**Kick-off: programmable robot car kit for schools**

Schools and clubs want a small robot car that pupils of twelve and up build, wire and program themselves. It should follow a 20 mm black tape line on a white floor, and turn away from walls between 0.1 and 1 m ahead. We plan 5,000 kits a year.

**Use**
- Smooth indoor floors, classroom light, 10 to 35 °C.
- It turns round inside a maze lane 320 mm wide.
- It holds at least 0.35 m/s until its cells are empty, and drives for two hours on a charge. Schools charge the cells outside the car.
- The built car stands on a shelf space of 260 x 175 mm and weighs no more than 550 g with cells.
- It carries 500 g of pupils' own parts at its middle.
- Hands will push at it: whatever stands up at the nose or the tail must take 15 N.
- Wheels will be jammed. Both wheels held on full cells must not burn a lead.

**Must fit**
- The shields that schools own: Uno R3 pattern, on a controller of 68.6 x 53.4 mm, with socket strips of 10, 8, 8 and 6 ways at 2.54 mm pitch. Programs are loaded over USB.
- Jumper leads at 2.54 mm pitch, with a place to plug in small circuits.
- M3 screws for add-ons. Classes will later want to sense wheel speed.

**Building it**
Pupils have a screwdriver, a spanner and pliers. We would like no soldering or gluing in class.

**Cost and making**
Parts should cost us no more than 30 dollars a kit, without cells. We are a small maker of school electronics kits. The budget covers four small moulds at most, and our press takes no part over 100 mm across.

---

**What the classroom asks**

The car with its 500 g load weighs at most about 10 N, so the structure is lightly stressed. The harder cases are a 15 N push on a tall sensor, jammed motors, and a turn inside 320 mm. The 100 mm press limit means that the chassis cannot be moulded.

**1. Turn on the spot: two driven wheels and a castor**

A steered axle with a 115 mm wheelbase and 35 degrees of lock runs on a radius of 115 / tan 35° = 164 mm. That is a 328 mm circle before the body's width is added, so it fails the lane. Two separately driven wheels spin the car about the middle of their axle. The farthest point is then the castor's roller, 140 mm away, so the car sweeps 280 mm.

**2. Bought gearmotors set the wheel and the levels**

The cost aim decides the drive: a mass-made 48:1 plastic gearmotor, 3 to 6 V, 200 rpm at 6 V, with a shaft at both sides. The outer end drives a wheel and the inner end carries a slotted disc for later speed sensing.

- A 67 mm wheel gives π x 0.067 x 200 / 60 = 0.70 m/s at 6 V.
- The gearbox lies against the deck's underside, which is therefore 33.5 + 11.25 = 44.75 mm above the floor.
- A 32.75 mm castor on 12 mm spacers fills that height exactly.

**3. Two lithium cells, and a bridge that wastes 2 V**

Four rechargeable AA cells give 4.8 V. A bipolar bridge takes about 2 V of that, which leaves the motors 2.8 V, under their minimum, and the 5 V logic cannot run either. Two protected 18650 cells give 7.4 V and 2,600 mAh. At about 0.8 A they last 2.6 / 0.8 = 3.2 h.

A low-loss bridge would put nearly the full 8.4 V of fresh cells on 6 V motors whenever a pupil programs full speed. The L298N's loss, with that of a diode against reversed cells, holds them to about 5.8 V. The price is heat: in normal driving at most 0.8 A x 2 V = 1.6 W, which goes into a finned aluminium sink. A vented guard stands about 2 mm clear of the sink, and the driver's own two nuts hold it down.

A resettable fuse links the two cells. It holds 1.1 A and trips at 2.2 A, and in that place it guards every lead and the switch.

**4. One deck, with the heavy parts below**

A second deck would give more room. This one has about 190 cm² of 3 mm acrylic, or 68 g, so a twin would bring the car from 470 to about 540 g before its posts. One deck with parts on both faces keeps the margin for the class.

- Only 39.5 mm is free between the motors' inner shaft ends, and the cell holder is 41 mm wide. It goes crosswise behind the motors instead.
- The holder sits 1 mm off centre, so that its end leaves the near motor's leads a way up through the deck.
- The castor's roller passes the cells with about 5 mm to spare when it swings forward, and the cells' strap takes 1.2 mm of that.
- The deck is 212 mm long and 150 mm wide at the nose, with a 99 mm waist that leaves 4 mm to each wheel.
- With 5 N midway on the 78 mm between gearbox and castor posts, the moment is 5 x 78 / 4 = 98 N mm. Across the holder's slots 72 mm of width remains, so the stress is 98 / (72 x 3² / 6) = 0.9 MPa. The cells' 1 N and a threefold rise at the slots' ends make it about 3.3 MPa, against about 10 MPa that acrylic bears lastingly.

**5. Hanging the motors without a special bracket**

The gearbox holes run crosswise, so screws through the deck cannot reach them. Two T-shaped plates per motor, cut from the deck's sheet, hang by their heads in slots. Two M3 x 30 bolts clamp them to the gearbox. The deck is trapped between heads and gearbox, and no mould is spent.

**6. Wheels that clear the bolt heads**

The motor bolts' heads end 0.6 mm short of the plane of the rim's inner face. The hub therefore carries its spokes at the outer side, bevels its rim inside, and reaches in to the shaft with a long boss. A soft tyre is stretched over the rim.

**7. Seeing walls and tape**

A simple infrared reflex sensor depends on the wall's colour, so the ranger uses sound: two 16 mm cans at 40 kHz. A bent acrylic bracket holds them on two nylon posts. A 15 N push acts 35.2 mm above the deck, which gives 528 N mm. Each post pries on its hexagon's edge, 2.75 mm from its screw, so a screw takes 528 / 2 / 2.75 = 96 N, or about 19 MPa on its 5 mm² core. Of nylon I count on about 25 MPa at a thread, briefly, which the push tests have to confirm.

Three line boards hang under the nose, each with an infrared coupler, a comparator and a trimmer. They hang on 30 mm posts, which bring the lenses to about 4 mm above the floor. With the 12 mm post of the controller, the driver and the ranger's bracket, ten posts of one kind would save cost and sorting. But that would leave the lenses at about 22 mm, which is high for this coupler and outweighs that saving.

**8. Wiring that can be pulled apart**

The controller keeps the shield pattern. A stick-on breadboard shares 5 V among the sensors, and ground among all but the middle line sensor, and leaves holes for pupils' circuits.

**Making, at 5,000 kits a year**

- Deck and motor plates: laser cut from masked 3 mm acrylic. No tooling; through cuts only; 0.4 mm of play in the plates' slots.
- Bracket: laser cut, then strip heated and bent to a 3 mm inside radius, with its holes clear of the bend.
- Hub and encoder disc: moulded in ABS. Tyre: moulded in TPE. At 10,000 of each a year they earn the three moulds, and the largest is 67 mm across.
- Sink's guard: moulded in polycarbonate, which stands more heat than ABS. It takes the fourth mould, and all its openings lie along the pull.
- Heat sink: one extruded section, sawn, drilled, tapped and anodised black.
- Four kinds of circuit board: 1.6 mm FR4, placed by machine and soldered in our shop. Their surface-mounted parts and crystals, and the controller's USB socket and power jack, are not drawn.
- Bought: gearmotors, castor, cell holder, cells and their strap, fuse, switch, breadboard, transducers, chips, connectors, jumpers and fasteners.

**Assembly**

1. In our shop, snap the switch into the deck, screw on the cell holder, with its fuse already soldered on, and solder the switch's two leads. Glue the ranger into its bracket.
2. Drop the inner motor plates through their slots. Press a disc on each motor and tie its leads.
3. Offer the motors up from below, add the outer plates from the sides, and bolt. Tighten the upper bolt first, while a spanner reaches its nut.
4. Fit the spacers, posts and castor.
5. Thread the cells' strap down through its rear slot, so that its head stays on top of the deck. Screw on the line boards, side by side, and the controller. Set the driver with its sink on its posts, put the guard over the sink, and fix both with the same two nuts. Stick on the breadboard.
6. Fit the bracket with its ranger.
7. Stretch the tyres over the hubs and press the wheels on.
8. Plug in the jumpers, fit the cells and their strap, load a program and set the trimmers.

**Check against the brief**

The tests of the sink's guard, the cells' strap and the line sensors, with every other test and change named below and the costing, hold up the release of the model that follows.

| Target | Verdict |
|---|---|
| Lane 320 mm | Met: sweeps 280 mm |
| Shelf 260 x 175 mm | Met: 233 x 157 mm |
| 550 g | Met: 470 g, to which the metal posts called for below add about 25 g |
| 0.35 m/s to the end | To be tested: about 3.8 V is left for the motors, which gives 0.44 m/s without load |
| Two hours | Met by calculation: 3.2 h at 0.8 A |
| 500 g load | Met for the deck, at about 3.3 MPa against 10 MPa; the gearmotors' shafts are to be tested |
| 15 N at the nose | Missed: the limit is near 20 N at the cans' centres, but only about 15 N at the bracket's top edge, 47 mm above the deck, and 20 x 35.2 / 59.7 = 12 N at the tips of the jumpers' housings. The ranger's posts, screws and nuts must become metal, and be tested together with its header's pins |
| 15 N at the tail | To be tested with the sink's guard on, which takes the push. A bare sink would put up to 32 N on each of its solder pins, and about 104 N on the screw of each of the driver's two posts. The guard's top is 41.6 mm above the deck, so each screw takes 15 x 41.6 / 2 / 2.75 = 113 N |
| Jammed wheels | To be tested: about 2.5 A on full cells, above the fuse's trip |
| Tape line | To be tested on the 30 mm posts; with the lenses at 22 mm, 12 mm posts would give only an estimated 0.9 V over white against 0.1 V over black |
| Walls, 0.1 to 1 m | To be tested |
| 10 to 35 °C | To be tested: warmth lowers the fuse's 1.1 A hold towards the 0.8 A drawn, and cold lifts its 2.2 A trip towards the jam's 2.5 A |
| Shields, USB, jumpers, M3, speed sensing | Met by standard strips, spare holes and slotted discs, except USB, which is to be tested, as its socket and bridge are not drawn; but a shield goes in only once the jumpers are out of the strips |
| Pupils' tools, no soldering or gluing | Missed: a 2 mm hexagon key for the cell holder's two screws, a small flat blade for the terminals and trimmers (1.5 mm for the trimmers, as all three lie behind the nose's edge), two soldered joints at the switch, and glue on the ranger's cans. Our shop fits and wires the switch and cell holder on the deck, and glues the ranger into its bracket; the small blades come in the kit, and all this adds cost |
| Four moulds, 100 mm | Met: four, up to 67 mm, with the sink's guard as the fourth |
| 30 dollars | Not costed; served by the stock gearmotors and untooled sheet parts, but the second post length, the change to metal posts, the sink's guard, the cells' strap, the small blades and our shop's work add to it |

**Weak spots, all open until release**

- Sunlight on the floor would blind line sensors at 22 mm. The 30 mm posts hold the lenses at about 4 mm, at the price of a second post length. Whether that is low enough has to be tried on a sunlit floor.
- With the outer sensors 48.6 mm from the middle one, 20 mm tape could lie unseen between them. It still can if pupils move them apart along the nose slots, so the building guide must warn of that. The kit places them in the middle slot, board against board, 14 mm from the middle one: the tape then always reaches at least 20 / 2 - 14 / 2 = 3 mm past the middle of one coupler, whose lenses stand 2.75 mm to each side.
- With one wheel jammed and the other driving, the car may draw about 1.7 A without tripping the fuse. The heat sink, already hot to a finger in normal driving, then gets hotter still. The vented guard keeps fingers off it; how hot guard and chip then get has to be tested with one wheel jammed.
- The 5 V rail sags once the cells fall below about 6.7 V. The driver needs a regulator with less drop, unless a run down to the cells' cut-off shows that controller and sensors keep working.
- A fall from a table could throw the cells out of their open holder. A releasable cable tie, strapped round deck, holder and cells, holds them in, and pupils open its catch by hand on top of the deck, ahead of the driver. It is 1.2 mm thick, within the 5 mm that the castor's roller leaves, and has to be drop-tested.
- A crash at full speed can break the ranger's posts, and a lasting push of about 25 N would make the deck creep at its nose slot. Metal posts pass more of a crash on to bracket and deck, so a crash test has to follow that change.
- With about 4 mm under the line sensors, a door sill or a cable on the floor can catch them. A 15 N push on one board puts 15 x 30.8 / 2.75 = 168 N on the nylon stud of its post, which may break it. At the lenses, 40.5 mm below the deck, the same push makes 221 N. These three posts and their nuts must become brass, and be tried against a sill.

design.py (build123d, millimetres) builds the pieces and their assembly, and ends with product, the parts list, where each made piece names the folder of its shop programs. Its other words: bodies: what moves as one, the first standing still; joins: how the copies of a body hold; joints: a tree, each at 0 in the pose drawn; rolls: how it runs on the floor; cables: drawn only; order: each copy with the way it comes from, and how far; show: about six seconds of the product at work; along: threaded on before the wire is fixed; in_place: wound, tied or threaded where it sits; carries: the load of its use; yearly: how many are made in a year; spec: the ratings, loads, sizes and flows of such a product. Part 1 of 2:

FILE: design.py
"""Two-wheel robot car. The nose points to -y, and the drive axle lies over the origin."""
from math import cos, radians, sin

from build123d import *


SIDES = (-1, 1)
UP = (Align.CENTER, Align.CENTER, Align.MIN)
DOWN = (Align.CENTER, Align.CENTER, Align.MAX)
FLIP = Rot(0, 180, 0)

# Fasteners and sheet
M3, M3_HOLE, HEX_AF = 3, 3.2, 5.5
STANDOFF, LINE_STANDOFF, STUD, STANDOFF_TAP = 12, 30, 6, 8
SHEET, SLOT_PLAY, BOLT_SLIDE = 3, 0.4, 1

# Wheels
WHEEL_R, WHEEL_W, WHEEL_X = 33.5, 25, 53.5
RIM_R, RIM_BORE_R, FLANGE_R, FLANGE = 24.7, 22.9, 26.8, 1.8
BEVEL_R, BEVEL_H = 25.5, 1.5
SPOKES, SPOKE_BACK, SPOKE_FACE, SPOKE_ANGLE = 5, 20.4, 23.4, 8
BOSS_END, FIT, CRUSH = -4.75, 0.02, 0.2  # interference of the seat, and across its ribs
LEAD_IN, LEAD_IN_ANGLE = 1, 35  # at the mouth of a seat
TYRE_W, TREAD_ROWS, TREAD = 24, 24, 0.8
TYRE_WALL, STRETCH = 2, 0.5

# Gearmotor, TT type: 5.5 x 3.7 double-D shaft, two holes 17.6 apart
BOX_W, BOX_H, BOX_FRONT, BOX_BACK = 18.5, 22.5, -11.2, 25.8
CRADLE_BACK, CAN_BACK, CAN_D, CAN_W = 38, 51, 20, 15
SHAFT_D, SHAFT_FLATS, SHAFT_L, FLAT_L = 5.5, 3.7, 37, 8
BOLT_Y, BOLT_PITCH = 20.8, 17.6
MOTOR_X = 38.25
MOTOR_TAGS = [(9.5, 49.5, 4 * side) for side in SIDES]
TIE_Y = 44
DISC_D, DISC_T, DISC_H, DISC_X = 25, 2, 6.5, 20.5

# Levels
UNDER = WHEEL_R + BOX_H / 2
TOP = UNDER + SHEET
UPPER = TOP + STANDOFF

# Deck and motor plates
NOSE_Y, TAIL_Y, CORNER_Y, WAIST_X = -80, 132, 123, 49.5
WING_X, WING_Y = 75.5, -45.5
PLATE_W, PLATE_HEAD_W, PLATE_HEAD_H, PLATE_DROP = 11, 15, 5.5, 14
INNER_X, OUTER_X = MOTOR_X - (BOX_W + SHEET) / 2, MOTOR_X + (BOX_W + SHEET) / 2
NUT_ROOM = 4.5  # clears the corners of the upper motor nut
FRONT_WINDOW, REAR_WINDOW, WINDOW_PITCH = (33.7, -44.5), (40.5, 86), 8
CABLE_HOLES = [(33.8, -17.2), (14.4, 32), (37.6, 63)]
NOSE_JOIN, WING_SLOT, WING_SLOT_ANGLE, ROUND_WINDOW_Y, CROSS_X = (50, -72), (51.6, -58.7), 30, -49, 22
SPARE_HOLES = [(48.6, -68.4), (54.4, -64.8), (60.2, -61.2), (54.4, -50.6), (42.6, -35.8), (40.7, -29.6), (24.7, -22.4),
               (CROSS_X - 11, 0), (CROSS_X + 11, 0), (27.5, 125), (6.7, 127.4),
               *[(45.7, y) for y in (41, 46.5, 57, 71.5, 119.5)]]
SWITCH_Y, SWITCH_W, SWITCH_L = 28.5, 8.6, 13.2
SWITCH_CUT = (8.9, 13.5)  # panel cut-out of a 15 x 10.5 rocker

# Castor
CASTOR_Y, CASTOR_PITCH, CASTOR_SHEET = 115.3, (29, 23), 1
ROLLER_R, ROLLER_W, TRAIL = 12.5, 13, 12
CASTOR_Z = UNDER - STANDOFF

# Holder for two protected 18650 cells, up to 18.8 x 70
HOLDER_Y, HOLDER_L, HOLDER_W, HOLDER_H = 75, 78, 41, 18
HOLDER_X = 1  # its end leaves the near motor's leads their way through the deck
HOLDER_RIM, HOLDER_RECESS, EYELET, EYELET_BORE = 3, 0.6, 0.5, 2
HOLDER_WALL, HOLDER_FLOOR, HOLDER_SCREW, HOLDER_LIP = 1.4, 2, (19, 6.5), 3.5
CELL_D, CELL_L, CELL_PITCH, CELL_DROP, BAY_D = 18.6, 69, 19.6, 12.3, 18.8
FUSE_D, FUSE_T, FUSE_WIRE = 7.4, 3, 0.5
HOLDER_END = HOLDER_L / 2 - HOLDER_RECESS
BAY_END = HOLDER_END - HOLDER_WALL - EYELET
SPRING_L = 2 * BAY_END - CELL_L
STRAP_W, STRAP_T = 4.8, 1.2

# Ranger and its bracket
BRACKET_Y, BRACKET_PITCH, BRACKET_FRONT, BRACKET_BACK = -76, 14, -10, 7
BEND_R = 3
CAN_PITCH, CAN_Z, LOBE_R = 25.5, 23.2, 11.75
TRANSDUCER_D, TRANSDUCER_H, MESH_D = 16, 12, 13.2
CRYSTAL_SLOT, CRYSTAL_DROP = (11, 5), 6.9  # window for the ranger's HC-49/S crystal, and its place under the cans
BRACKET_W = CAN_PITCH + 2 * LOBE_R

# Heat sink and bridge chip
SINK_W, SINK_H, SINK_WEB, SINK_FRONT, SINK_BACK = 23, 24.5, 3, -7.5, 7.5
FINS, FIN = 6, 1.1
SINK_THREAD = 4.5  # the web is this thick between the middle fins
SINK_PIN_D, SINK_PIN_DEPTH, SINK_PIN_Y = 1.5, 6, 1.7  # solder pins in the foot of the web
TAB, TAB_HOLE_Z = 1.6, 18
FIN_PITCH = (SINK_W - FIN) / (FINS - 1)
GUARD_SIZE, GUARD_Y, GUARD_WALL = (30, 24, 28), -0.6, 1.5

# Boards, headers and jumpers
PCB, PITCH, PIN, CONTACT, PIN_HOLE, TAIL = 1.6, 2.54, 0.64, 0.58, 1, 2.5
STOUT_PIN, TRIMMER_PIN, LEAD_PLAY = 1, 0.5, 0.3  # round leads
TRIMMER_SIZE, TRIMMER_FEET, ROTOR_D, ROTOR_H = (6.6, 7, 4.9), 0.4, 3.2, 2  # 3362P type
STRIP_H, SOCKET_H, ANGLE_H, JUMPER_L, PIN_L = 2.5, 8.5, 4, 14, 6
TERMINAL_PITCH, TERMINAL_D, MOUTH_Z, CLAMP_SCREW_L = 5, 7.6, 3.5, 5
COUPLER_PITCH, COUPLER_LIFT, COUPLER_FACE, LENS_R = 5.5, 3.8, 7.4, 1.7
BREADBOARD_H, BREADBOARD_COLUMNS = 8.5, 17
WIRE_D = 1.4


def row(count, pitch=PITCH, y=0):
    return [((k - (count - 1) / 2) * pitch, y) for k in range(count)]


def both(*points):
    return [(side * x, y) for x, y in points for side in SIDES]


def spots(place, pins):
    """Where the pins of a part meet its board."""
    return [tuple((place * Pos(*pin)).position)[:2] for pin in pins]


# Soldered parts: their pins in numbered order, then each part's place on its board
TRANSDUCER_PINS = row(2, 10)
BRIDGE_PINS = [(x, -4.5 if k % 2 else -9.6) for k, (x, _) in enumerate(row(15, PITCH / 2))]
SINK_PINS = row(2, 3 * FIN_PITCH, SINK_PIN_Y)
TRIMMER_PINS = [(0, -PITCH), (PITCH, 0), (0, PITCH)]
DIP_PINS = row(14, y=-1.5 * PITCH) + row(14, y=1.5 * PITCH)[::-1]

COUPLER = Pos(0, -20) * FLIP  # TCRT5000: anode and collector lie along one side, cathode and emitter along the other
LINE_PARTS = {
    "header": (Pos(0, 6.2, PCB), row(3)),
    "trimmer": (Pos(-2.9, -8.4, PCB), TRIMMER_PINS),
    "emitter": (COUPLER * Pos(COUPLER_PITCH / 2, 0) * Rot(0, 0, 90), row(2)),
    "detector": (COUPLER * Pos(-COUPLER_PITCH / 2, 0) * Rot(0, 0, -90), row(2)),
}
RANGER_PARTS = {
    "header": (Pos(0, 9.2, PCB), row(4)),
    "sender": (Pos(-CAN_PITCH / 2, 0) * FLIP * Rot(0, 0, 90), TRANSDUCER_PINS),
    "receiver": (Pos(CAN_PITCH / 2, 0) * FLIP * Rot(0, 0, 90), TRANSDUCER_PINS),
}
SINK = Pos(0, 14, PCB)
DRIVER_PARTS = {
    "bridge": (SINK, BRIDGE_PINS),
    "sink": (SINK, SINK_PINS),
    "supply": (Pos(-8, -16.5, PCB), row(3, TERMINAL_PITCH)),
    "motor A": (Pos(-17.3, -7.3, PCB) * Rot(0, 0, -90), row(2, TERMINAL_PITCH)),
    "motor B": (Pos(17.3, -7.3, PCB) * Rot(0, 0, 90), row(2, TERMINAL_PITCH)),
    "inputs": (Pos(7.5, -18.7, PCB), row(4)),
    "enable A": (Pos(1.1, -17.4, PCB) * Rot(0, 0, 90), row(2)),
    "enable B": (Pos(13.9, -17.4, PCB) * Rot(0, 0, 90), row(2)),
}
CONTROLLER_PARTS = {  # Uno R3 shield pattern
    "low": (Pos(54.61, 50.8, PCB), row(8)),
    "high": (Pos(30.23, 50.8, PCB), row(10)),
    "power": (Pos(36.83, 2.54, PCB), row(8)),
    "analog": (Pos(57.15, 2.54, PCB), row(6)),
    "processor": (Pos(46.4, 16.5, PCB) * Rot(0, 0, 180), DIP_PINS),
}
ROUND_LEADS = {"trimmer": TRIMMER_PIN, "sink": SINK_PIN_D,
               **dict.fromkeys(("sender", "receiver", "supply", "motor A", "motor B"), STOUT_PIN)}
RANGER_HOLE_D, RANGER_HOLES = 2, both((20, 8.5), (20, -6.5))
DRIVER_SIZE, DRIVER_HOLES = 43, both((18.5, 18.5), (18.5, -18.5))
GUARD_HOLES = both((18.5, 4.5))  # over the driver's posts, measured from the sink
CONTROLLER_HOLES = [(66, 35.6), (14, 2.5), (15.2, 50.8), (66, 7.6)]  # the ten-way strip leaves the third no room for a nut

# Places on the car
AXLES = [Pos(0, 0, WHEEL_R) * Rot(SPOKE_ANGLE, 0, 0) * Rot(0, 90 * side, 0) for side in SIDES]
MOTORS = [Pos(side * MOTOR_X, 0, WHEEL_R) * Rot(0, 90 - 90 * side, 0) for side in SIDES]
BOLTS = [Pos(0, BOLT_Y, WHEEL_R + z) * Rot(0, 90 * side, 0) for side in SIDES for z, _ in row(2, BOLT_PITCH)]
CASTOR = Pos(0, CASTOR_Y, CASTOR_Z)
CASTOR_HOLES = both(*[(CASTOR_PITCH[0] / 2, side * CASTOR_PITCH[1] / 2) for side in SIDES])
CASTOR_POSTS = spots(CASTOR, CASTOR_HOLES)
HOLDER = Pos(HOLDER_X, HOLDER_Y, UNDER)
HOLDER_HOLES = [(side * HOLDER_SCREW[0], side * HOLDER_SCREW[1]) for side in SIDES]
HOLDER_POSTS = spots(HOLDER, HOLDER_HOLES)
BAYS = [HOLDER * Pos(0, side * CELL_PITCH / 2, -CELL_DROP) * Rot(0, -90 * side, 0) for side in SIDES]
EYELETS = [bay * end * Pos(0, 0, HOLDER_END) for bay in BAYS for end in (Pos(), FLIP)]
FUSE = HOLDER * Pos(-HOLDER_END, 0, -CELL_DROP) * Rot(90, -90, 0)
SWITCH = Pos(0, SWITCH_Y, TOP)
SWITCH_TAGS = [(0, 2.5 * side, -15) for side in SIDES]
LINE_POSTS = row(3, 14, -67.4)  # board against board, so that the tape cannot hide between them
LINES = [Pos(x, y, UNDER - LINE_STANDOFF - PCB) for x, y in LINE_POSTS]
BRACKET = Pos(0, BRACKET_Y, UPPER)
RANGER = BRACKET * Pos(0, -5.2, CAN_Z) * Rot(90, 180, 0)
DRIVER = Pos(-1.5, 95.7, UPPER)
BRIDGE = DRIVER * SINK
CONTROLLER = Pos(40.2, -10.8, UPPER) * Rot(0, 0, 180)
BREADBOARD = Pos(32.5, 53, TOP) * Rot(0, 0, -9)
BRACKET_POSTS = spots(BRACKET, row(2, BRACKET_PITCH))
DRIVER_POSTS = spots(DRIVER, DRIVER_HOLES[:2])
*CONTROLLER_POSTS, REST_POST = spots(CONTROLLER, CONTROLLER_HOLES[:3])
UPPER_POSTS = BRACKET_POSTS + DRIVER_POSTS + CONTROLLER_POSTS


# ---------------------------------------------------------------- acrylic

def make_deck():
    with BuildPart() as deck:
        with BuildSketch():
            with BuildLine():
                nose = ThreePointArc(both(NOSE_JOIN)[0], (0, NOSE_Y), NOSE_JOIN)
                for side, end in zip(SIDES, (0, 1)):
                    TangentArc(nose @ end, (side * WING_X, WING_Y), tangent=(nose % end) * side)
                    Polyline((side * WING_X, WING_Y), (side * WAIST_X, WING_Y), (side * WAIST_X, CORNER_Y))
                ThreePointArc((-WAIST_X, CORNER_Y), (0, TAIL_Y), (WAIST_X, CORNER_Y))
            make_face()
            fillet([v for v in vertices() if abs(v.Y - CORNER_Y) < 0.1], 4)
            fillet([v for v in vertices() if abs(v.Y - WING_Y) < 0.1], 1)
            with BuildSketch(mode=Mode.SUBTRACT):
                # Sensor slots and the round window in the nose
                with Locations(LINE_POSTS[1]):
                    SlotOverall(66, M3_HOLE)
                for side, at in zip(SIDES, both(WING_SLOT)):
                    with Locations(at):
                        SlotOverall(34, M3_HOLE, rotation=side * WING_SLOT_ANGLE)
                with Locations((0, ROUND_WINDOW_Y)):
                    Circle(9)
                # Cable windows
                with Locations(*both(FRONT_WINDOW)), GridLocations(WINDOW_PITCH, 0, 3, 1):
                    Rectangle(4, 8)
                with Locations(*both(REAR_WINDOW)), GridLocations(0, WINDOW_PITCH, 1, 3):
                    Rectangle(8, 4)
                with Locations(*both(*CABLE_HOLES)):
                    Circle(2.5)
                # Crosses over the encoder discs
                with Locations(*both((CROSS_X, 0))):
                    Rectangle(6, 19)
                    Rectangle(14, 6)
                # Motor plates, switch and cell holder
                with Locations(*both((INNER_X, BOLT_Y), (OUTER_X, BOLT_Y))):
                    Rectangle(SHEET + SLOT_PLAY, PLATE_W + SLOT_PLAY)
                with Locations(*both((INNER_X - (SHEET + NUT_ROOM) / 2, BOLT_Y))):
                    Rectangle(NUT_ROOM, NUT_ROOM)
                with Locations((0, SWITCH_Y)):
                    Rectangle(*SWITCH_CUT)
                with Locations(*both((HOLDER_SCREW[0], HOLDER_Y - HOLDER_SCREW[1]))):
                    SlotOverall(13.5, 4)
                # Cells' strap
                with Locations((0, HOLDER_Y)), GridLocations(0, HOLDER_W + STRAP_T, 1, 2):
                    SlotOverall(STRAP_W + 2, STRAP_T + 1)
                # Screw holes
                with Locations(*BRACKET_POSTS, *DRIVER_POSTS, *CASTOR_POSTS, HOLDER_POSTS[1], CONTROLLER_POSTS[1],
                               *both(REST_POST)):
                    Circle(M3_HOLE / 2)
                with Locations(*both(*SPARE_HOLES), (0, -15), (0, 0), (0, 15)):
                    Circle(M3_HOLE / 2)
        extrude(amount=SHEET)
    return deck.part


def make_motor_plate():
    """The origin lies midway between the bolts. Their slots let the head be pushed down onto the deck."""
    neck = TOP - WHEEL_R
    with BuildPart() as plate:
        with BuildSketch():
            with Locations((0, neck)):
                Rectangle(PLATE_W, neck + PLATE_DROP, align=(Align.CENTER, Align.MAX))
                Rectangle(PLATE_HEAD_W, PLATE_HEAD_H, align=(Align.CENTER, Align.MIN))
            fillet(vertices().group_by(Axis.Y)[-1], 2)
            fillet(vertices().group_by(Axis.Y)[0], 1)
            with GridLocations(0, BOLT_PITCH, 1, 2):
                SlotOverall(M3_HOLE + BOLT_SLIDE, M3_HOLE, rotation=90, mode=Mode.SUBTRACT)
        extrude(amount=SHEET)
    return plate.part


def bracket_face():
    """The upright above the bend; y is the height over the foot's underside."""
    with BuildSketch() as face:
        with Locations((0, CAN_Z)):
            Rectangle(BRACKET_W, CAN_Z - BEND_R - SHEET, align=(Align.CENTER, Align.MAX))
            Rectangle(CAN_PITCH, 6)
            with Locations(*row(2, CAN_PITCH)):
                Circle(LOBE_R)
        fillet([v for v in vertices() if abs(v.X) < 3], 1.5)
        with Locations(*row(2, CAN_PITCH, CAN_Z)):
            Circle((TRANSDUCER_D + SLOT_PLAY) / 2, mode=Mode.SUBTRACT)
        with Locations(*both((20.7, 14))):
            Circle(1.5, mode=Mode.SUBTRACT)
        with Locations((0, CAN_Z - CRYSTAL_DROP)):
            SlotOverall(*CRYSTAL_SLOT, mode=Mode.SUBTRACT)
    return face.sketch


def make_bracket():
    outer = BEND_R + SHEET
    with BuildPart() as bracket:
        with BuildSketch(Plane.YZ):
            with Locations((BRACKET_FRONT + outer, outer)):
                Circle(outer)
                Circle(BEND_R, mode=Mode.SUBTRACT)
                Rectangle(outer, outer, align=Align.MAX, mode=Mode.INTERSECT)
            with Locations((BRACKET_FRONT + outer, 0)):
                Rectangle(BRACKET_BACK - BRACKET_FRONT - outer, SHEET, align=Align.MIN)
        extrude(amount=BRACKET_W / 2, both=True)
        with BuildSketch(Plane.XZ.offset(-BRACKET_FRONT)):
            add(bracket_face())
        extrude(amount=-SHEET)
        with Locations(*row(2, BRACKET_PITCH)):
            Hole(M3_HOLE / 2)
    return bracket.part


# ---------------------------------------------------------------- wheels

def double_d(diameter, flats):
    with BuildSketch() as section:
        Circle(diameter / 2)
        Rectangle(flats, diameter + 1, mode=Mode.INTERSECT)
    return section.sketch


def shaft_seat():
    """Double-D bore with two crush ribs on each flat."""
    with BuildSketch() as seat:
        add(double_d(SHAFT_D - FIT, SHAFT_FLATS - FIT))
        with GridLocations(SHAFT_FLATS - CRUSH + 0.6, 2, 2, 2):
            Circle(0.3, mode=Mode.SUBTRACT)
    return seat.sketch


def seat_mouth():
    return double_d(SHAFT_D + LEAD_IN, SHAFT_FLATS + LEAD_IN)

def make_hub():
    """z runs outward along the axle, from the rim's inner face."""
    root, half = 10.6, radians(180 / SPOKES)
    with BuildPart() as hub:
        # Star of spokes
        with BuildSketch(Plane.XY.offset(SPOKE_BACK)):
            with PolarLocations(0, SPOKES, 90):
                Polygon((0, 0), (root * cos(half), -root * sin(half)), (24.2, -3.2), (24.2, 3.2),
                        (root * cos(half), root * sin(half)), align=None)
        extrude(amount=SPOKE_FACE - SPOKE_BACK)
        draft(faces().filter_by(Axis.Z, reverse=True), Plane.XY.offset(SPOKE_BACK), 5)
        fillet(edges().group_by(Axis.Z)[1].sort_by_distance((0, 0, SPOKE_BACK))[:SPOKES], 1.5)
        fillet(edges().group_by(Axis.Z)[-1], 1)
        # Rim with two flanges, a bevel that clears the motor bolts, and the lip that the spokes meet
        with BuildSketch(Plane.XZ):
            Polygon((RIM_BORE_R + 0.3, BEVEL_H), (BEVEL_R, 0), (FLANGE_R - 0.6, 0),
                    (FLANGE_R - 0.6, FLANGE - 0.2), (RIM_R, FLANGE),
                    (RIM_R, WHEEL_W - FLANGE), (FLANGE_R, SPOKE_FACE), (FLANGE_R - 0.05, WHEEL_W),
                    (RIM_BORE_R, WHEEL_W), (RIM_BORE_R - 0.2, SPOKE_BACK + 1.4), (21.3, SPOKE_BACK + 1.4),
                    (21.2, SPOKE_BACK), (RIM_BORE_R, SPOKE_BACK), align=None)
            fillet(vertices().group_by(Axis.Y)[-1], 1)
        revolve(axis=Axis.Z)
        # Ribs and boss
        with BuildSketch(Plane.XY.offset(SPOKE_BACK)):
            with PolarLocations(13.3, SPOKES, 90):
                Rectangle(20.6, 1.4)
        extrude(amount=-6, taper=1)
        with BuildSketch(Plane.XZ):
            Polygon((0, BOSS_END), (4.1, BOSS_END), (4.4, SPOKE_BACK - 1.8), (6, SPOKE_BACK - 1.8),
                    (8.5, SPOKE_BACK), (0, SPOKE_BACK), align=None)
            fillet(vertices().group_by(Axis.Y)[1], 0.8)
        revolve(axis=Axis.Z)
        # Dish
        with Locations((0, 0, SPOKE_FACE)):
            Cone(5.5, 8.5, 2.8, align=DOWN, mode=Mode.SUBTRACT)
        # Seat for the double-D shaft, cored on up to the dish
        core = double_d(SHAFT_D - CRUSH, SHAFT_FLATS - 1.5 * CRUSH)
        extrude(Pos(0, 0, BOSS_END) * shaft_seat(), FLAT_L, mode=Mode.SUBTRACT)
        extrude(Pos(0, 0, BOSS_END) * seat_mouth(), LEAD_IN, taper=LEAD_IN_ANGLE, mode=Mode.SUBTRACT)
        extrude(Pos(0, 0, BOSS_END + FLAT_L) * core, 15, taper=1, mode=Mode.SUBTRACT)
    return hub.part


def tyre_section(crown, half_width, shoulder):
    with BuildSketch() as section:
        Circle(crown)
        with Locations((RIM_R - STRETCH, 0)):
            Rectangle(crown, 2 * half_width, align=(Align.MIN, Align.CENTER), mode=Mode.INTERSECT)
        fillet([v for v in vertices() if v.X > RIM_R + 1 and abs(v.Y) > 1], shoulder)
    return section.sketch


def make_tyre():
    """A hollow shell with a centre rib, chevrons and shoulder blocks; z = 0 is its middle plane."""
    half, bead = TYRE_W / 2, WHEEL_W / 2 - FLANGE
    with BuildPart() as blocks:
        with BuildSketch(Plane.YZ.offset(WHEEL_R - 3.8)):
            with Locations(*[(-2, 9.3 * side) for side in SIDES]):
                RectangleRounded(6.4, 4.6, 0.7)
        with BuildSketch(Plane.YZ.offset(WHEEL_R - 2.4)):
            Polygon((-1.5, 1), (5, 1), (1.5, 6), (-5, 6), align=None)
            mirror(about=Plane.XZ)
        extrude(amount=4, dir=(1, 0, 0))
        revolve(Plane.XZ * tyre_section(WHEEL_R, half, 1.5), Axis.Z, mode=Mode.INTERSECT)
    with BuildPart() as tyre:
        with BuildSketch(Plane.XZ):
            add(tyre_section(WHEEL_R - TREAD, half, 0.6))
            with Locations((WHEEL_R, 0)):
                Rectangle(2 * TREAD, 0.8, align=(Align.MAX, Align.CENTER))
            add(tyre_section(WHEEL_R - TREAD - TYRE_WALL, bead - 1.4, 1), mode=Mode.SUBTRACT)
            with Locations(*[(RIM_R, side * (bead + 1)) for side in SIDES]):
                Rectangle(2 * (FLANGE_R - RIM_R + 0.1), 2, mode=Mode.SUBTRACT)
        revolve(axis=Axis.Z)
        with PolarLocations(0, TREAD_ROWS):
            add(blocks.part)
    return tyre.part

def make_encoder_disc():
    """Twenty slots, for a speed sensor that the kit leaves to its user"""
    with BuildPart() as disc:
        Cylinder(DISC_D / 2, DISC_T, align=UP)
        Cone(4.6, 4.4, DISC_H, align=UP)
        fillet(edges().filter_by_position(Axis.Z, DISC_T, DISC_T).sort_by(SortBy.LENGTH)[0], 0.8)
        with BuildSketch():
            add(shaft_seat())
            with PolarLocations(9.4, 20):
                Rectangle(3.4, 1.2)
        extrude(amount=DISC_H, mode=Mode.SUBTRACT)
        extrude(Pos(0, 0, DISC_H) * FLIP * seat_mouth(), LEAD_IN, taper=LEAD_IN_ANGLE, mode=Mode.SUBTRACT)
    return disc.part


# ---------------------------------------------------------------- boards and heat sink

def lead_hole(name):
    return ROUND_LEADS[name] + LEAD_PLAY if name in ROUND_LEADS else PIN_HOLE


def bare_board(outline, holes, parts):
    with BuildPart() as board:
        with BuildSketch():
            add(outline)
            for x, y, diameter in holes:
                with Locations((x, y)):
                    Circle(diameter / 2, mode=Mode.SUBTRACT)
            for name, part in parts.items():
                with Locations(*spots(*part)):
                    Circle(lead_hole(name) / 2, mode=Mode.SUBTRACT)
        extrude(amount=PCB)
    return board.part


def make_line_board():
    return bare_board(Pos(0, -8) * Rectangle(14, 32), [(0, 0, M3_HOLE)], LINE_PARTS)


def make_ranger_board():
    return bare_board(Pos(0, 1) * Rectangle(45, 20), [(*at, RANGER_HOLE_D) for at in RANGER_HOLES], RANGER_PARTS)


def make_driver_board():
    return bare_board(Rectangle(DRIVER_SIZE, DRIVER_SIZE), [(*at, M3_HOLE) for at in DRIVER_HOLES], DRIVER_PARTS)


def make_controller_board():
    outline = Polygon((0, 0), (66, 0), (66, 2.5), (68.6, 5.1), (68.6, 37.8), (66, 40.4), (66, 51.9), (64.5, 53.4),
                      (0, 53.4), align=None)
    return bare_board(outline, [(*at, M3_HOLE) for at in CONTROLLER_HOLES], CONTROLLER_PARTS)


def sink_section():
    """The chip's tab lies on y = 0."""
    with BuildSketch() as section:
        Rectangle(SINK_W, SINK_WEB, align=(Align.CENTER, Align.MIN))
        Rectangle(FIN_PITCH, SINK_THREAD, align=(Align.CENTER, Align.MIN))
        with Locations(*row(FINS, FIN_PITCH)):
            Rectangle(FIN, SINK_BACK, align=(Align.CENTER, Align.MIN))
        with Locations(*row(2, SINK_W - FIN)):
            Rectangle(FIN, -SINK_FRONT, align=(Align.CENTER, Align.MAX))
        fillet(vertices(), 0.4)
    return section.sketch


def make_heat_sink():
    with BuildPart() as sink:
        extrude(sink_section(), SINK_H)
        with Locations(Pos(0, 0, TAB_HOLE_Z) * Rot(90, 0, 0)):
            Hole(M3 / 2)
        with Locations(*SINK_PINS):
            Hole(SINK_PIN_D / 2, SINK_PIN_DEPTH + 0.5)
    return sink.part


def make_guard():
    """Keeps fingers off the heat sink. Its vents open upward and its air inlets downward, along the mould's pull."""
    width, length, height = GUARD_SIZE
    with BuildPart() as guard:
        with BuildSketch(), Locations((0, GUARD_Y)):
            RectangleRounded(width, length, 3)
        extrude(amount=height, taper=1)
        # Feet, which the driver's nuts hold down
        with Locations((0, GUARD_HOLES[0][1])):
            Box(44, 8, GUARD_WALL, align=UP)
        with BuildSketch(), Locations((0, GUARD_Y)):
            RectangleRounded(width - 2 * GUARD_WALL, length - 2 * GUARD_WALL, 1.5)
        extrude(amount=height - GUARD_WALL, taper=1, mode=Mode.SUBTRACT)
        with Locations((0, GUARD_Y, height)), GridLocations(5, 0, 5, 1):
            Box(3, 18, 2 * GUARD_WALL, align=DOWN, mode=Mode.SUBTRACT)
        with Locations((0, GUARD_Y)), GridLocations(9, 0, 3, 1):
            Box(3, length + 2, 6, align=UP, mode=Mode.SUBTRACT)
        with Locations(*GUARD_HOLES):
            Hole(M3_HOLE / 2)
    return guard.part


# ---------------------------------------------------------------- bought: drive and supply

def make_gearbox():
    with BuildPart() as box:
        with BuildSketch(Plane.YZ):
            with Locations((BOX_FRONT, 0)):
                Rectangle(BOX_BACK - BOX_FRONT, BOX_H, align=(Align.MIN, Align.CENTER))
            fillet(vertices().group_by(Axis.X)[0], 4)
            Circle(SHAFT_D / 2 + 0.1, mode=Mode.SUBTRACT)
            with Locations((BOLT_Y, 0)), GridLocations(0, BOLT_PITCH, 1, 2):
                Circle(M3_HOLE / 2, mode=Mode.SUBTRACT)
        extrude(amount=BOX_W / 2, both=True)
        with BuildSketch(Plane.YZ), Locations((BOX_FRONT - 2.5, 0)):
            Rectangle(5, 5)
            Circle(1.4, mode=Mode.SUBTRACT)
        extrude(amount=1.25, both=True)
        extrude(Plane.XZ.offset(-CRADLE_BACK) * double_d(BOX_H - 0.3, BOX_W - 1), CRADLE_BACK - BOX_BACK)
    return box.part


def make_motor():
    with BuildPart() as motor:
        end = Plane.XZ.offset(-CAN_BACK)
        extrude(end * double_d(CAN_D, CAN_W), CAN_BACK - CRADLE_BACK)
        with Locations(end):
            Cylinder(5, 2, align=DOWN)
        with Locations(*MOTOR_TAGS):
            Box(3, 2, 0.5, align=(Align.MAX, Align.CENTER, Align.CENTER))
    return motor.part


def make_cable_tie():
    """Straps the leads to the motor's can, and so takes their pull off the tags"""
    with BuildSketch() as bundle:
        add(double_d(CAN_D, CAN_W))
        with Locations((CAN_W / 2, 0)):
            Rectangle(2 * WIRE_D, 10)
    with BuildPart() as tie:
        with BuildSketch(Plane.XZ):
            with Locations((WIRE_D / 2, 0)):
                add(double_d(CAN_D + 2.4, CAN_W + WIRE_D + 2))
            with Locations((-CAN_W / 2 - 2, 0)):
                Rectangle(3, 4)
            add(bundle.sketch, mode=Mode.SUBTRACT)
        extrude(amount=1.25, both=True)
    return tie.part


def make_output_shaft():
    with BuildPart() as shaft:
        extrude(double_d(SHAFT_D, SHAFT_FLATS), SHAFT_L / 2, both=True)
        Cylinder(SHAFT_D / 2, SHAFT_L - 2 * FLAT_L)
    return shaft.part


def make_castor_plate():
    with BuildPart() as plate:
        with BuildSketch():
            RectangleRounded(CASTOR_PITCH[0] + 9, CASTOR_PITCH[1] + 9, 4)
            with Locations(*CASTOR_HOLES):
                Circle(1.75, mode=Mode.SUBTRACT)
        extrude(amount=-CASTOR_SHEET)
        Cylinder(11, 3, align=DOWN)
        Cylinder(2.5, 5.1, align=DOWN)
        with Locations((0, 0, -5.1)):
            Cylinder(4, 1, align=DOWN)
    return plate.part


def make_castor_fork():
    axle, gap = (TRAIL, ROLLER_R - CASTOR_Z), ROLLER_W / 2 + 0.5
    with BuildPart() as fork:
        with Locations((0, 0, -3)):
            Cylinder(12, 2, align=DOWN)
            Hole(2.6)
        with BuildSketch(Plane.YZ.offset(gap), Plane.YZ.offset(-gap - CASTOR_SHEET)):
            Polygon((-8, -5), (TRAIL - 3, axle[1] - 2.6), (TRAIL + 3.9, axle[1] + 0.8), (8, -5), align=None)
            with Locations(axle):
                Circle(4)
        extrude(amount=CASTOR_SHEET)
        with Locations((0, *axle)):
            Cylinder(2, 2 * gap + 4, rotation=(0, 90, 0))
    return fork.part


def make_castor_roller():
    with BuildPart() as roller:
        Cylinder(ROLLER_R, ROLLER_W)
        fillet(edges().filter_by(GeomType.CIRCLE), 3)
        Hole(2.1)
    return roller.part


def make_cell_holder():
    """The bays close in past the cells' middle, so that the cells snap in."""
    inside = 2 * (HOLDER_END - HOLDER_WALL)
    with BuildPart() as holder:
        Box(HOLDER_L, HOLDER_W, HOLDER_H, align=DOWN)
        fillet(edges().filter_by(Axis.X).group_by(Axis.Z)[0], 4)
        with BuildSketch(*[Plane.YZ.offset(side * HOLDER_L / 2) for side in SIDES]), Locations((0, 0.5 - HOLDER_H / 2)):
            RectangleRounded(HOLDER_W - 2 * HOLDER_RIM, HOLDER_H - HOLDER_RIM, 2)
        extrude(amount=HOLDER_RECESS, both=True, mode=Mode.SUBTRACT)
        with Locations((0, 0, -CELL_DROP - HOLDER_LIP)):
            Box(inside, HOLDER_W, HOLDER_H, align=DOWN, mode=Mode.SUBTRACT)
        with Locations((0, 0, -CELL_DROP)), GridLocations(0, CELL_PITCH, 1, 2):
            Cylinder(BAY_D / 2, inside, rotation=(0, 90, 0), mode=Mode.SUBTRACT)
            Cylinder(1.5, HOLDER_L, rotation=(0, 90, 0), mode=Mode.SUBTRACT)
        with Locations(*[Pos(x, y, -HOLDER_FLOOR) * FLIP for x, y in HOLDER_HOLES]):
            Cylinder(3.5, CELL_DROP, align=UP, mode=Mode.SUBTRACT)
            CounterSinkHole(M3_HOLE / 2, 3.36, counter_sink_angle=90)
    return holder.part


def make_holder_eyelet():
    with BuildPart() as eyelet:
        Cylinder(2.3, EYELET, align=UP)
        Cylinder(1.5, HOLDER_WALL, align=DOWN)
        with Locations((0, 0, -HOLDER_WALL)):
            Cylinder(3, EYELET, align=DOWN)
        Hole(EYELET_BORE / 2)
    return eyelet.part


def make_holder_spring():
    with BuildPart() as spring:
        with BuildSketch(Plane.XZ):
            Polygon((3, -EYELET), (3.6, -EYELET), (3.6, 0), (1.8, SPRING_L), (1.2, SPRING_L), (3, 0), align=None)
        revolve(axis=Axis.Z)
    return spring.part


def make_fuse():
    """Links the two cells, so that it guards every lead; its wires are spread and hooked into the eyelets"""
    hook, lift = (CELL_PITCH - EYELET_BORE + FUSE_WIRE) / 2, 1 + FUSE_T / 2
    with BuildPart() as fuse:
        with Locations((0, -1 - FUSE_D / 2, lift)):
            Cylinder(FUSE_D / 2, FUSE_T)
        fillet(edges().filter_by(GeomType.CIRCLE), 1)
        with BuildLine() as lead:
            FilletPolyline((PITCH, -FUSE_D / 2, lift), (PITCH, 0, lift), (hook, 0, lift), (hook, 0, -HOLDER_WALL), radius=1)
        with BuildSketch(Plane(lead.line @ 0, z_dir=lead.line % 0)):
            Circle(FUSE_WIRE / 2)
        mirror(sweep(), about=Plane.YZ)
    return fuse.part


def make_insulator():
    """Covers a screw head under a cell"""
    with BuildPart() as disc:
        Cylinder(3.4, 0.3, align=UP)
    return disc.part


def make_cell():
    with BuildPart() as cell:
        Cylinder(CELL_D / 2, CELL_L - 1.2, align=UP)
        chamfer(edges().filter_by(GeomType.CIRCLE), 0.4)
        Cylinder(3.3, CELL_L, align=UP)
    return cell.part


def strap_line(out):
    """Outline round the deck, the holder's walls and the cells, at a distance from them."""
    half = HOLDER_W / 2
    left = [(-half - out, SHEET + out), (-half - out, -CELL_DROP - HOLDER_LIP - out / 2),
            (7.5 - half - out / 3, -CELL_DROP - CELL_D / 2 - out)]
    return left + [(-y, z) for y, z in reversed(left)]


def make_strap():
    """A releasable tie that holds the cells in; its head lies on top of the deck, ahead of the driver."""
    with BuildPart() as strap:
        with BuildSketch(Plane.YZ):
            Polygon(*strap_line(STRAP_T), align=None)
            with Locations((-10, SHEET)):
                Rectangle(6, 4, align=(Align.CENTER, Align.MIN))
            Polygon(*strap_line(0), align=None, mode=Mode.SUBTRACT)
        extrude(amount=STRAP_W / 2, both=True)
    return strap.part


def make_rocker_switch():
    with BuildPart() as switch:
        Box(10.5, 15, 1.5, align=UP)
        chamfer(edges().group_by(Axis.Z)[-1], 0.6)
        Box(SWITCH_W, SWITCH_L, 10, align=DOWN)
        with BuildSketch(Plane.YZ):
            Polygon((-5, 1), (5, 1), (5, 1.8), (0, 2.3), (-4.5, 4), align=None)
            for side in SIDES:
                with Locations((side * SWITCH_L / 2, -SHEET)):
                    Polygon((-0.5, 0), (0, -4), (0.5, 0), align=None)
        extrude(amount=3.3, both=True)
        with Locations(*SWITCH_TAGS):
            Box(3.7, 0.5, 5, align=UP)
    return switch.part


# ---------------------------------------------------------------- bought: parts on the boards

def legs(pins, height, diameter=None):
    """Square or round leads, from under the board to a height over it."""
    with BuildPart() as leads, Locations(*[(x, y, -TAIL) for x, y in pins]):
        if diameter:
            Cylinder(diameter / 2, TAIL + height, align=UP)
        else:
            Box(PIN, PIN, TAIL + height, align=UP)
    return leads.part


def make_pin_header(count, angled=False):
    with BuildPart() as header:
        Box(count * PITCH - 0.04, STRIP_H, STRIP_H, align=UP)
        add(legs(row(count), ANGLE_H + PIN / 2 if angled else STRIP_H + PIN_L))
        if angled:
            with Locations(*[(x, 0, ANGLE_H) for x, _ in row(count)]):
                Box(PIN, STRIP_H / 2 + PIN_L, PIN, align=(Align.CENTER, Align.MIN, Align.CENTER))
    return header.part


def make_socket_strip(count):
    with BuildPart() as strip:
        Box(count * PITCH, STRIP_H, SOCKET_H, align=UP)
        add(legs(row(count), 0))
        with Locations(*[(x, 0, SOCKET_H) for x, _ in row(count)]):
            Box(CONTACT, CONTACT, PIN_L + 0.5, align=DOWN, mode=Mode.SUBTRACT)
            Box(1.6, 1.6, 0.6, align=DOWN, mode=Mode.SUBTRACT)
    return strip.part


def make_shunt():
    with BuildPart() as shunt:
        Box(2 * STRIP_H, STRIP_H - 0.1, PIN_L, align=UP)
        with Locations(*row(2)):
            Box(CONTACT, CONTACT, PIN_L, align=UP, mode=Mode.SUBTRACT)
    return shunt.part


def make_terminal(count):
    ways, half = row(count, TERMINAL_PITCH), TERMINAL_D / 2
    with BuildPart() as block:
        with BuildSketch(Plane.YZ):
            Polygon((-half, 0), (half, 0), (half, 7), (2.4, 10), (-2.4, 10), (-half, 6.5), align=None)
        extrude(amount=count * TERMINAL_PITCH / 2, both=True)
        add(legs(ways, 0, STOUT_PIN))
        with Locations(*[(x, -half, MOUTH_Z) for x, _ in ways]):
            Box(3.8, 2.4, 4.6, mode=Mode.SUBTRACT)
            Box(PITCH + PIN, 2 * PIN_L + 1, PIN, mode=Mode.SUBTRACT)
        with Locations(*[(x, 0, MOUTH_Z) for x, _ in ways]):
            Cylinder(M3 / 2, 7, align=UP, mode=Mode.SUBTRACT)
    return block.part


def make_clamp_screw():
    with BuildPart() as screw:
        Cylinder(M3 / 2, CLAMP_SCREW_L, align=UP)
        with Locations((0, 0, CLAMP_SCREW_L)):
            Box(M3, 0.6, 0.7, align=DOWN, mode=Mode.SUBTRACT)
    return screw.part


def make_bridge_chip():
    """Multiwatt 15 package; the back of its tab lies on y = 0."""
    with BuildPart() as chip:
        with Locations((0, -TAB, 3)):
            Box(20, 3.4, 10.7, align=(Align.CENTER, Align.MAX, Align.MIN))
        add(legs(BRIDGE_PINS, 3 + PIN))
        with Locations(*[(x, y, 3) for x, y in BRIDGE_PINS[::2]]):
            Box(PIN, 5, PIN, align=(Align.CENTER, Align.MIN, Align.MIN))
    return chip.part


def make_bridge_tab():
    with BuildPart() as tab:
        with BuildSketch(Plane.XZ):
            with Locations((0, 3)):
                Rectangle(20, 18.7, align=(Align.CENTER, Align.MIN))
            chamfer(vertices().group_by(Axis.Y)[-1], 2.5)
            with Locations((0, TAB_HOLE_Z)):
                Circle(1.9, mode=Mode.SUBTRACT)
        extrude(amount=TAB)
    return tab.part


def make_sink_pin():
    """Its knurl is pressed into the heat sink, and its plain end is soldered into the board"""
    with BuildPart() as pin:
        Cylinder(SINK_PIN_D / 2 + 0.03, SINK_PIN_DEPTH, align=UP)
        chamfer(edges().group_by(Axis.Z)[-1], 0.3)
        Cylinder(SINK_PIN_D / 2, PCB + 1.5, align=DOWN)
    return pin.part


def make_trimmer():
    """A sealed case on two feet, with three grooves in one side and ticks round the rotor."""
    width, length, height = TRIMMER_SIZE
    with BuildPart() as case:
        Box(*TRIMMER_SIZE, align=UP)
        fillet(edges().filter_by_position(Axis.Z, 1, height), 0.2)
        Box(width - 1.4, length, TRIMMER_FEET, align=UP, mode=Mode.SUBTRACT)
        with Locations((-width / 2, 0)), GridLocations(0, PITCH, 1, 3):
            Box(0.9, 0.7, height - 0.5, align=UP, mode=Mode.SUBTRACT)
        with Locations((0, 0, height)):
            Cylinder(ROTOR_D / 2 + 0.05, ROTOR_H, align=DOWN, mode=Mode.SUBTRACT)
            with PolarLocations(ROTOR_D / 2 + 0.6, 9, -120, 240, endpoint=True):
                Box(0.6, 0.2, 0.15, align=DOWN, mode=Mode.SUBTRACT)
        add(legs(TRIMMER_PINS, TRIMMER_FEET, TRIMMER_PIN))
    return case.part


def make_trimmer_rotor():
    """All three lie 3 to 4 mm behind the nose's edge; a 1.5 mm blade reaches them from the front, leaning 25 degrees."""
    with BuildPart() as rotor:
        Cylinder(ROTOR_D / 2, ROTOR_H, align=DOWN)
        with PolarLocations(0, 2, 0, 180):
            Box(2.6, 0.6, 1, align=DOWN, mode=Mode.SUBTRACT)
    return rotor.part


def make_chip_socket():
    with BuildPart() as socket:
        Box(35.5, 10, 4, align=UP)
        Box(35.5, 3, 1.5, align=UP, mode=Mode.SUBTRACT)
        add(legs(DIP_PINS, 0))
        with Locations(*[(x, y, 1) for x, y in DIP_PINS]):
            Box(1.34, 0.24, 3, align=UP, mode=Mode.SUBTRACT)
    return socket.part


def make_lead_frame():
    with BuildPart() as frame:
        with BuildSketch(*[Plane.YZ.offset(x) for x, _ in row(14)]), Locations((0, 1.5)):
            Rectangle(3 * PITCH + 0.3, 4.2, align=(Align.CENTER, Align.MIN))
            Rectangle(3 * PITCH - 0.3, 3.9, align=(Align.CENTER, Align.MIN), mode=Mode.SUBTRACT)
        extrude(amount=0.7, both=True)
        with Locations((0, 0, 5.4)):
            Box(13 * PITCH, 2, 0.3, align=UP)
    return frame.part

def make_processor():
    """DIP-28 package, as it sits in its socket."""
    with BuildPart() as chip:
        with Locations((0, 0, 4)):
            Box(34.8, 6.8, 3.5, align=UP)
        chamfer(edges().group_by(Axis.Z)[-1], 0.3)
        with Locations((-17.4, 0, 7.5), (-13, 0, 7.8)):
            Cylinder(1, 1, mode=Mode.SUBTRACT)
        add(make_lead_frame(), mode=Mode.SUBTRACT)
    return chip.part


def make_coupler_holder():
    with BuildPart() as holder:
        with Locations((0, 0, COUPLER_LIFT)):
            Box(10.2, 5.8, COUPLER_FACE - COUPLER_LIFT, align=UP)
        chamfer(edges().filter_by(Axis.Z), 0.6)
        with GridLocations(0, 5, 1, 2):
            Box(3.2, 0.8, COUPLER_LIFT + 2, align=UP, mode=Mode.SUBTRACT)
            Box(1.6, 0.8, COUPLER_LIFT + 2, align=UP)
        with Locations((0, 0, COUPLER_FACE)):
            Box(0.8, 4.6, 1.6, align=UP)
        with Locations(*row(2, COUPLER_PITCH)):
            Hole(LENS_R)
    return holder.part


def make_coupler_diode():
    with BuildPart() as diode:
        with Locations((0, 0, COUPLER_LIFT)):
            Cylinder(LENS_R, COUPLER_FACE - COUPLER_LIFT + 1.5, align=UP)
        fillet(edges().group_by(Axis.Z)[-1], 1.4)
        add(legs(row(2), COUPLER_LIFT))
    return diode.part


def make_transducer_can():
    with BuildPart() as can:
        Cylinder(TRANSDUCER_D / 2, TRANSDUCER_H, align=UP)
        fillet(edges().group_by(Axis.Z)[-1], 0.5)
        Hole(MESH_D / 2)
    return can.part


def make_transducer():
    """The two-pin base with its piezo disc and cone."""
    with BuildPart() as base:
        Cylinder(MESH_D / 2, 4, align=UP)
        with Locations((0, 0, 4)):
            Cone(1, 3.5, 2.5, align=UP)
        add(legs(TRANSDUCER_PINS, 0, STOUT_PIN))
    return base.part


def make_transducer_mesh():
    with BuildPart() as mesh:
        with BuildSketch():
            Circle(MESH_D / 2)
            with Locations(*[at for at in GridLocations(0.8, 0.8, 15, 15) if at.position.length < MESH_D / 2 - 0.5]):
                Rectangle(0.5, 0.5, mode=Mode.SUBTRACT)
        extrude(amount=0.3)
    return mesh.part


def make_breadboard():
    with BuildPart() as board:
        Box(46, 35, BREADBOARD_H, align=UP)
        fillet(edges().filter_by(Axis.Z), 1)
        with Locations((-23, 0), *row(2, 24, -17.5)):
            Box(3, 3, 5, align=UP)
        with Locations((0, 0, BREADBOARD_H)):
            Box(42, 2.4, 2, align=DOWN, mode=Mode.SUBTRACT)
            with GridLocations(0, 7 * PITCH, 1, 2), GridLocations(PITCH, PITCH, BREADBOARD_COLUMNS, 5):
                Box(1.4, 1.4, 1, align=DOWN, mode=Mode.SUBTRACT)
                Box(CONTACT, CONTACT, PIN_L + 0.5, align=DOWN, mode=Mode.SUBTRACT)
    return board.part


def make_jumper_end(male):
    """The housing stands on z = 0, and its wire leaves at the top."""
    with BuildPart() as end:
        Box(STRIP_H, STRIP_H, JUMPER_L, align=UP)
        chamfer(edges().filter_by(Axis.Z), 0.15)
        with Locations((0, -STRIP_H / 2, 5.5)):
            Box(1.2, 0.8, 2.4, mode=Mode.SUBTRACT)
        if male:
            Box(PIN, PIN, PIN_L, align=DOWN)
        else:
            Box(CONTACT, CONTACT, PIN_L + 0.5, align=UP, mode=Mode.SUBTRACT)
    return end.part


# ---------------------------------------------------------------- bought: fasteners

def hexagon(across_flats, height):
    with BuildPart() as bar:
        with BuildSketch():
            RegularPolygon(across_flats / 2, 6, major_radius=False)
        extrude(amount=height)
    return bar.part


def make_standoff(length=STANDOFF):
    with BuildPart() as post:
        add(hexagon(HEX_AF, length))
        Cylinder(M3 / 2, length + STUD, align=UP)
        chamfer(edges().group_by(Axis.Z)[-1], 0.3)
        Cylinder(M3 / 2, STANDOFF_TAP, align=UP, mode=Mode.SUBTRACT)
    return post.part


def make_spacer():
    with BuildPart() as spacer:
        add(hexagon(5, STANDOFF))
        Hole(M3 / 2)
    return spacer.part


def make_nut(locking=False):
    with BuildPart() as nut:
        Cylinder(3.2, 2.4, align=UP)
        chamfer(edges().filter_by(GeomType.CIRCLE), 0.4)
        add(hexagon(HEX_AF, 2.4), mode=Mode.INTERSECT)
        if locking:
            with Locations((0, 0, 2.4)):
                Cone(2.6, 2.2, 1.6, align=UP)
        Hole(M3 / 2)
    return nut.part


def make_screw(length, countersunk=False):
    with BuildPart() as screw:
        if countersunk:
            Cone(M3 / 2, 3.36, 1.86, align=DOWN)
        else:
            Cylinder(2.8, 2.4, align=UP)
            fillet(edges().group_by(Axis.Z)[-1], 1.3)
        Cylinder(M3 / 2, length, align=DOWN)
        with BuildSketch(faces().sort_by(Axis.Z)[-1]):
            if countersunk:
                RegularPolygon(1, 6, major_radius=False)
            else:
                Rectangle(2.8, 0.7)
                Rectangle(0.7, 2.8)
        extrude(amount=-1.3, mode=Mode.SUBTRACT)
    return screw.part


# ---------------------------------------------------------------- wiring

def seats(board, part, shift):
    """Where a jumper's housing stands on each way of a connector."""
    place, pins = part
    return [board * place * Pos(*pin) * shift for pin in pins]


ON_SOCKET = Pos(0, 0, SOCKET_H) * Rot(0, 0, 180)
ON_ANGLE = Pos(0, STRIP_H / 2, ANGLE_H) * Rot(-90, 0, 0)
IN_MOUTH = Pos(0, -TERMINAL_D / 2, MOUTH_Z) * Rot(90, 0, 0)
DIGITAL = [seat for strip in ("low", "high") for seat in seats(CONTROLLER, CONTROLLER_PARTS[strip], ON_SOCKET)[::-1]]
*_, V5, GND_1, GND_2, _ = seats(CONTROLLER, CONTROLLER_PARTS["power"], ON_SOCKET)
GND_3 = DIGITAL[14]
INPUTS = seats(DRIVER, DRIVER_PARTS["inputs"], Pos(0, 0, STRIP_H))
SUPPLY_PLUS, SUPPLY_GND, SUPPLY_5V = seats(DRIVER, DRIVER_PARTS["supply"], IN_MOUTH)
SUPPLY_GNDS = [SUPPLY_GND * Pos(*pin) for pin in row(2)]
OUTPUTS = [seats(DRIVER, DRIVER_PARTS[name], IN_MOUTH) for name in ("motor A", "motor B")]

RANGER_VCC, TRIGGER, ECHO, RANGER_GND = seats(RANGER, RANGER_PARTS["header"], ON_ANGLE)
NEAR, MIDDLE, FAR = [seats(line, LINE_PARTS["header"], ON_ANGLE) for line in LINES]  # ground, supply, output
GND_STRIP, FEED_STRIP, V5_STRIP = [
    [BREADBOARD * Pos(row(BREADBOARD_COLUMNS)[column][0], -(1.5 + k) * PITCH, BREADBOARD_H) for k in range(5)]
    for column in (0, -2, -1)]  # the last two are linked, and carry 5 V
SERIAL = [Pos(-31, 45, TOP + STRIP_H / 2 + up) * Rot(90, 35, 0) * Pos(*pin)  # free ends, for a serial module
          for up in (3.2, 0) for pin in row(2, 3.2)]

PLUGS = {"Socket strip 8-1": DIGITAL[:8], "Socket strip 10-1": [*DIGITAL[8:12], GND_3],
         "Socket strip 8-2": [V5, GND_1, GND_2], "Breadboard-1": GND_STRIP + FEED_STRIP[1:] + V5_STRIP,
         "Supply terminal-1": [*SUPPLY_GNDS, SUPPLY_5V]}
SOCKETS = {"Input header-1": INPUTS, "Ranger header-1": [RANGER_VCC, TRIGGER, ECHO, RANGER_GND],
           "Line header-1": NEAR, "Line header-2": MIDDLE, "Line header-3": FAR}
COLOURS = {"black": "#1c1c1e", "brown": "#96685c", "red": "#d8262c", "orange": "#fa8648", "yellow": "#ecd04c",
           "green": "#2cb48c", "blue": "#1f5cb8", "purple": "#5c3c98", "grey": "#909094", "white": "#e2dee2"}


def wire(colour, start, way, end, bare=()):
    """A wire from seat to seat; an end that is bare (0 or 1) has no housing."""
    ends = []
    for k, seat in enumerate((start, end)):
        out = Plane(seat).z_dir
        ends.append([["frame", list(seat.position + out * along), list(out * (1 - 2 * k))]
                     for along in ([0] if k in bare else [0, JUMPER_L])])
    points = [Vector(p) for p in (ends[0][-1][1], *way, ends[1][-1][1])]
    bends = [["frame", list(b), list(((b - a).normalized() + (c - b).normalized()).normalized())]
             for a, b, c in zip(points, points[1:], points[2:])]
    return {"d": WIRE_D, "finish": COLOURS[colour] + " plastic", "through": ends[0] + bends + ends[1][::-1]}


def under_tie(motor, z):
    """A lead runs forward beside the motor, and back under the tie to its tag."""
    x = (CAN_W + WIRE_D) / 2
    way = [(x + 4.4, TIE_Y - 2), (x + 2.2, TIE_Y - 4.5), (x, TIE_Y - 2), (x, TIE_Y), (x, TIE_Y + 2)]
    return [(motor * Pos(*at, z)).position for at in way]


def core(way, k, across=(1, 0, 0)):
    """The way of one core of a ribbon, k cores from its middle."""
    return [Vector(p) + Vector(across) * k * WIRE_D for p in way]
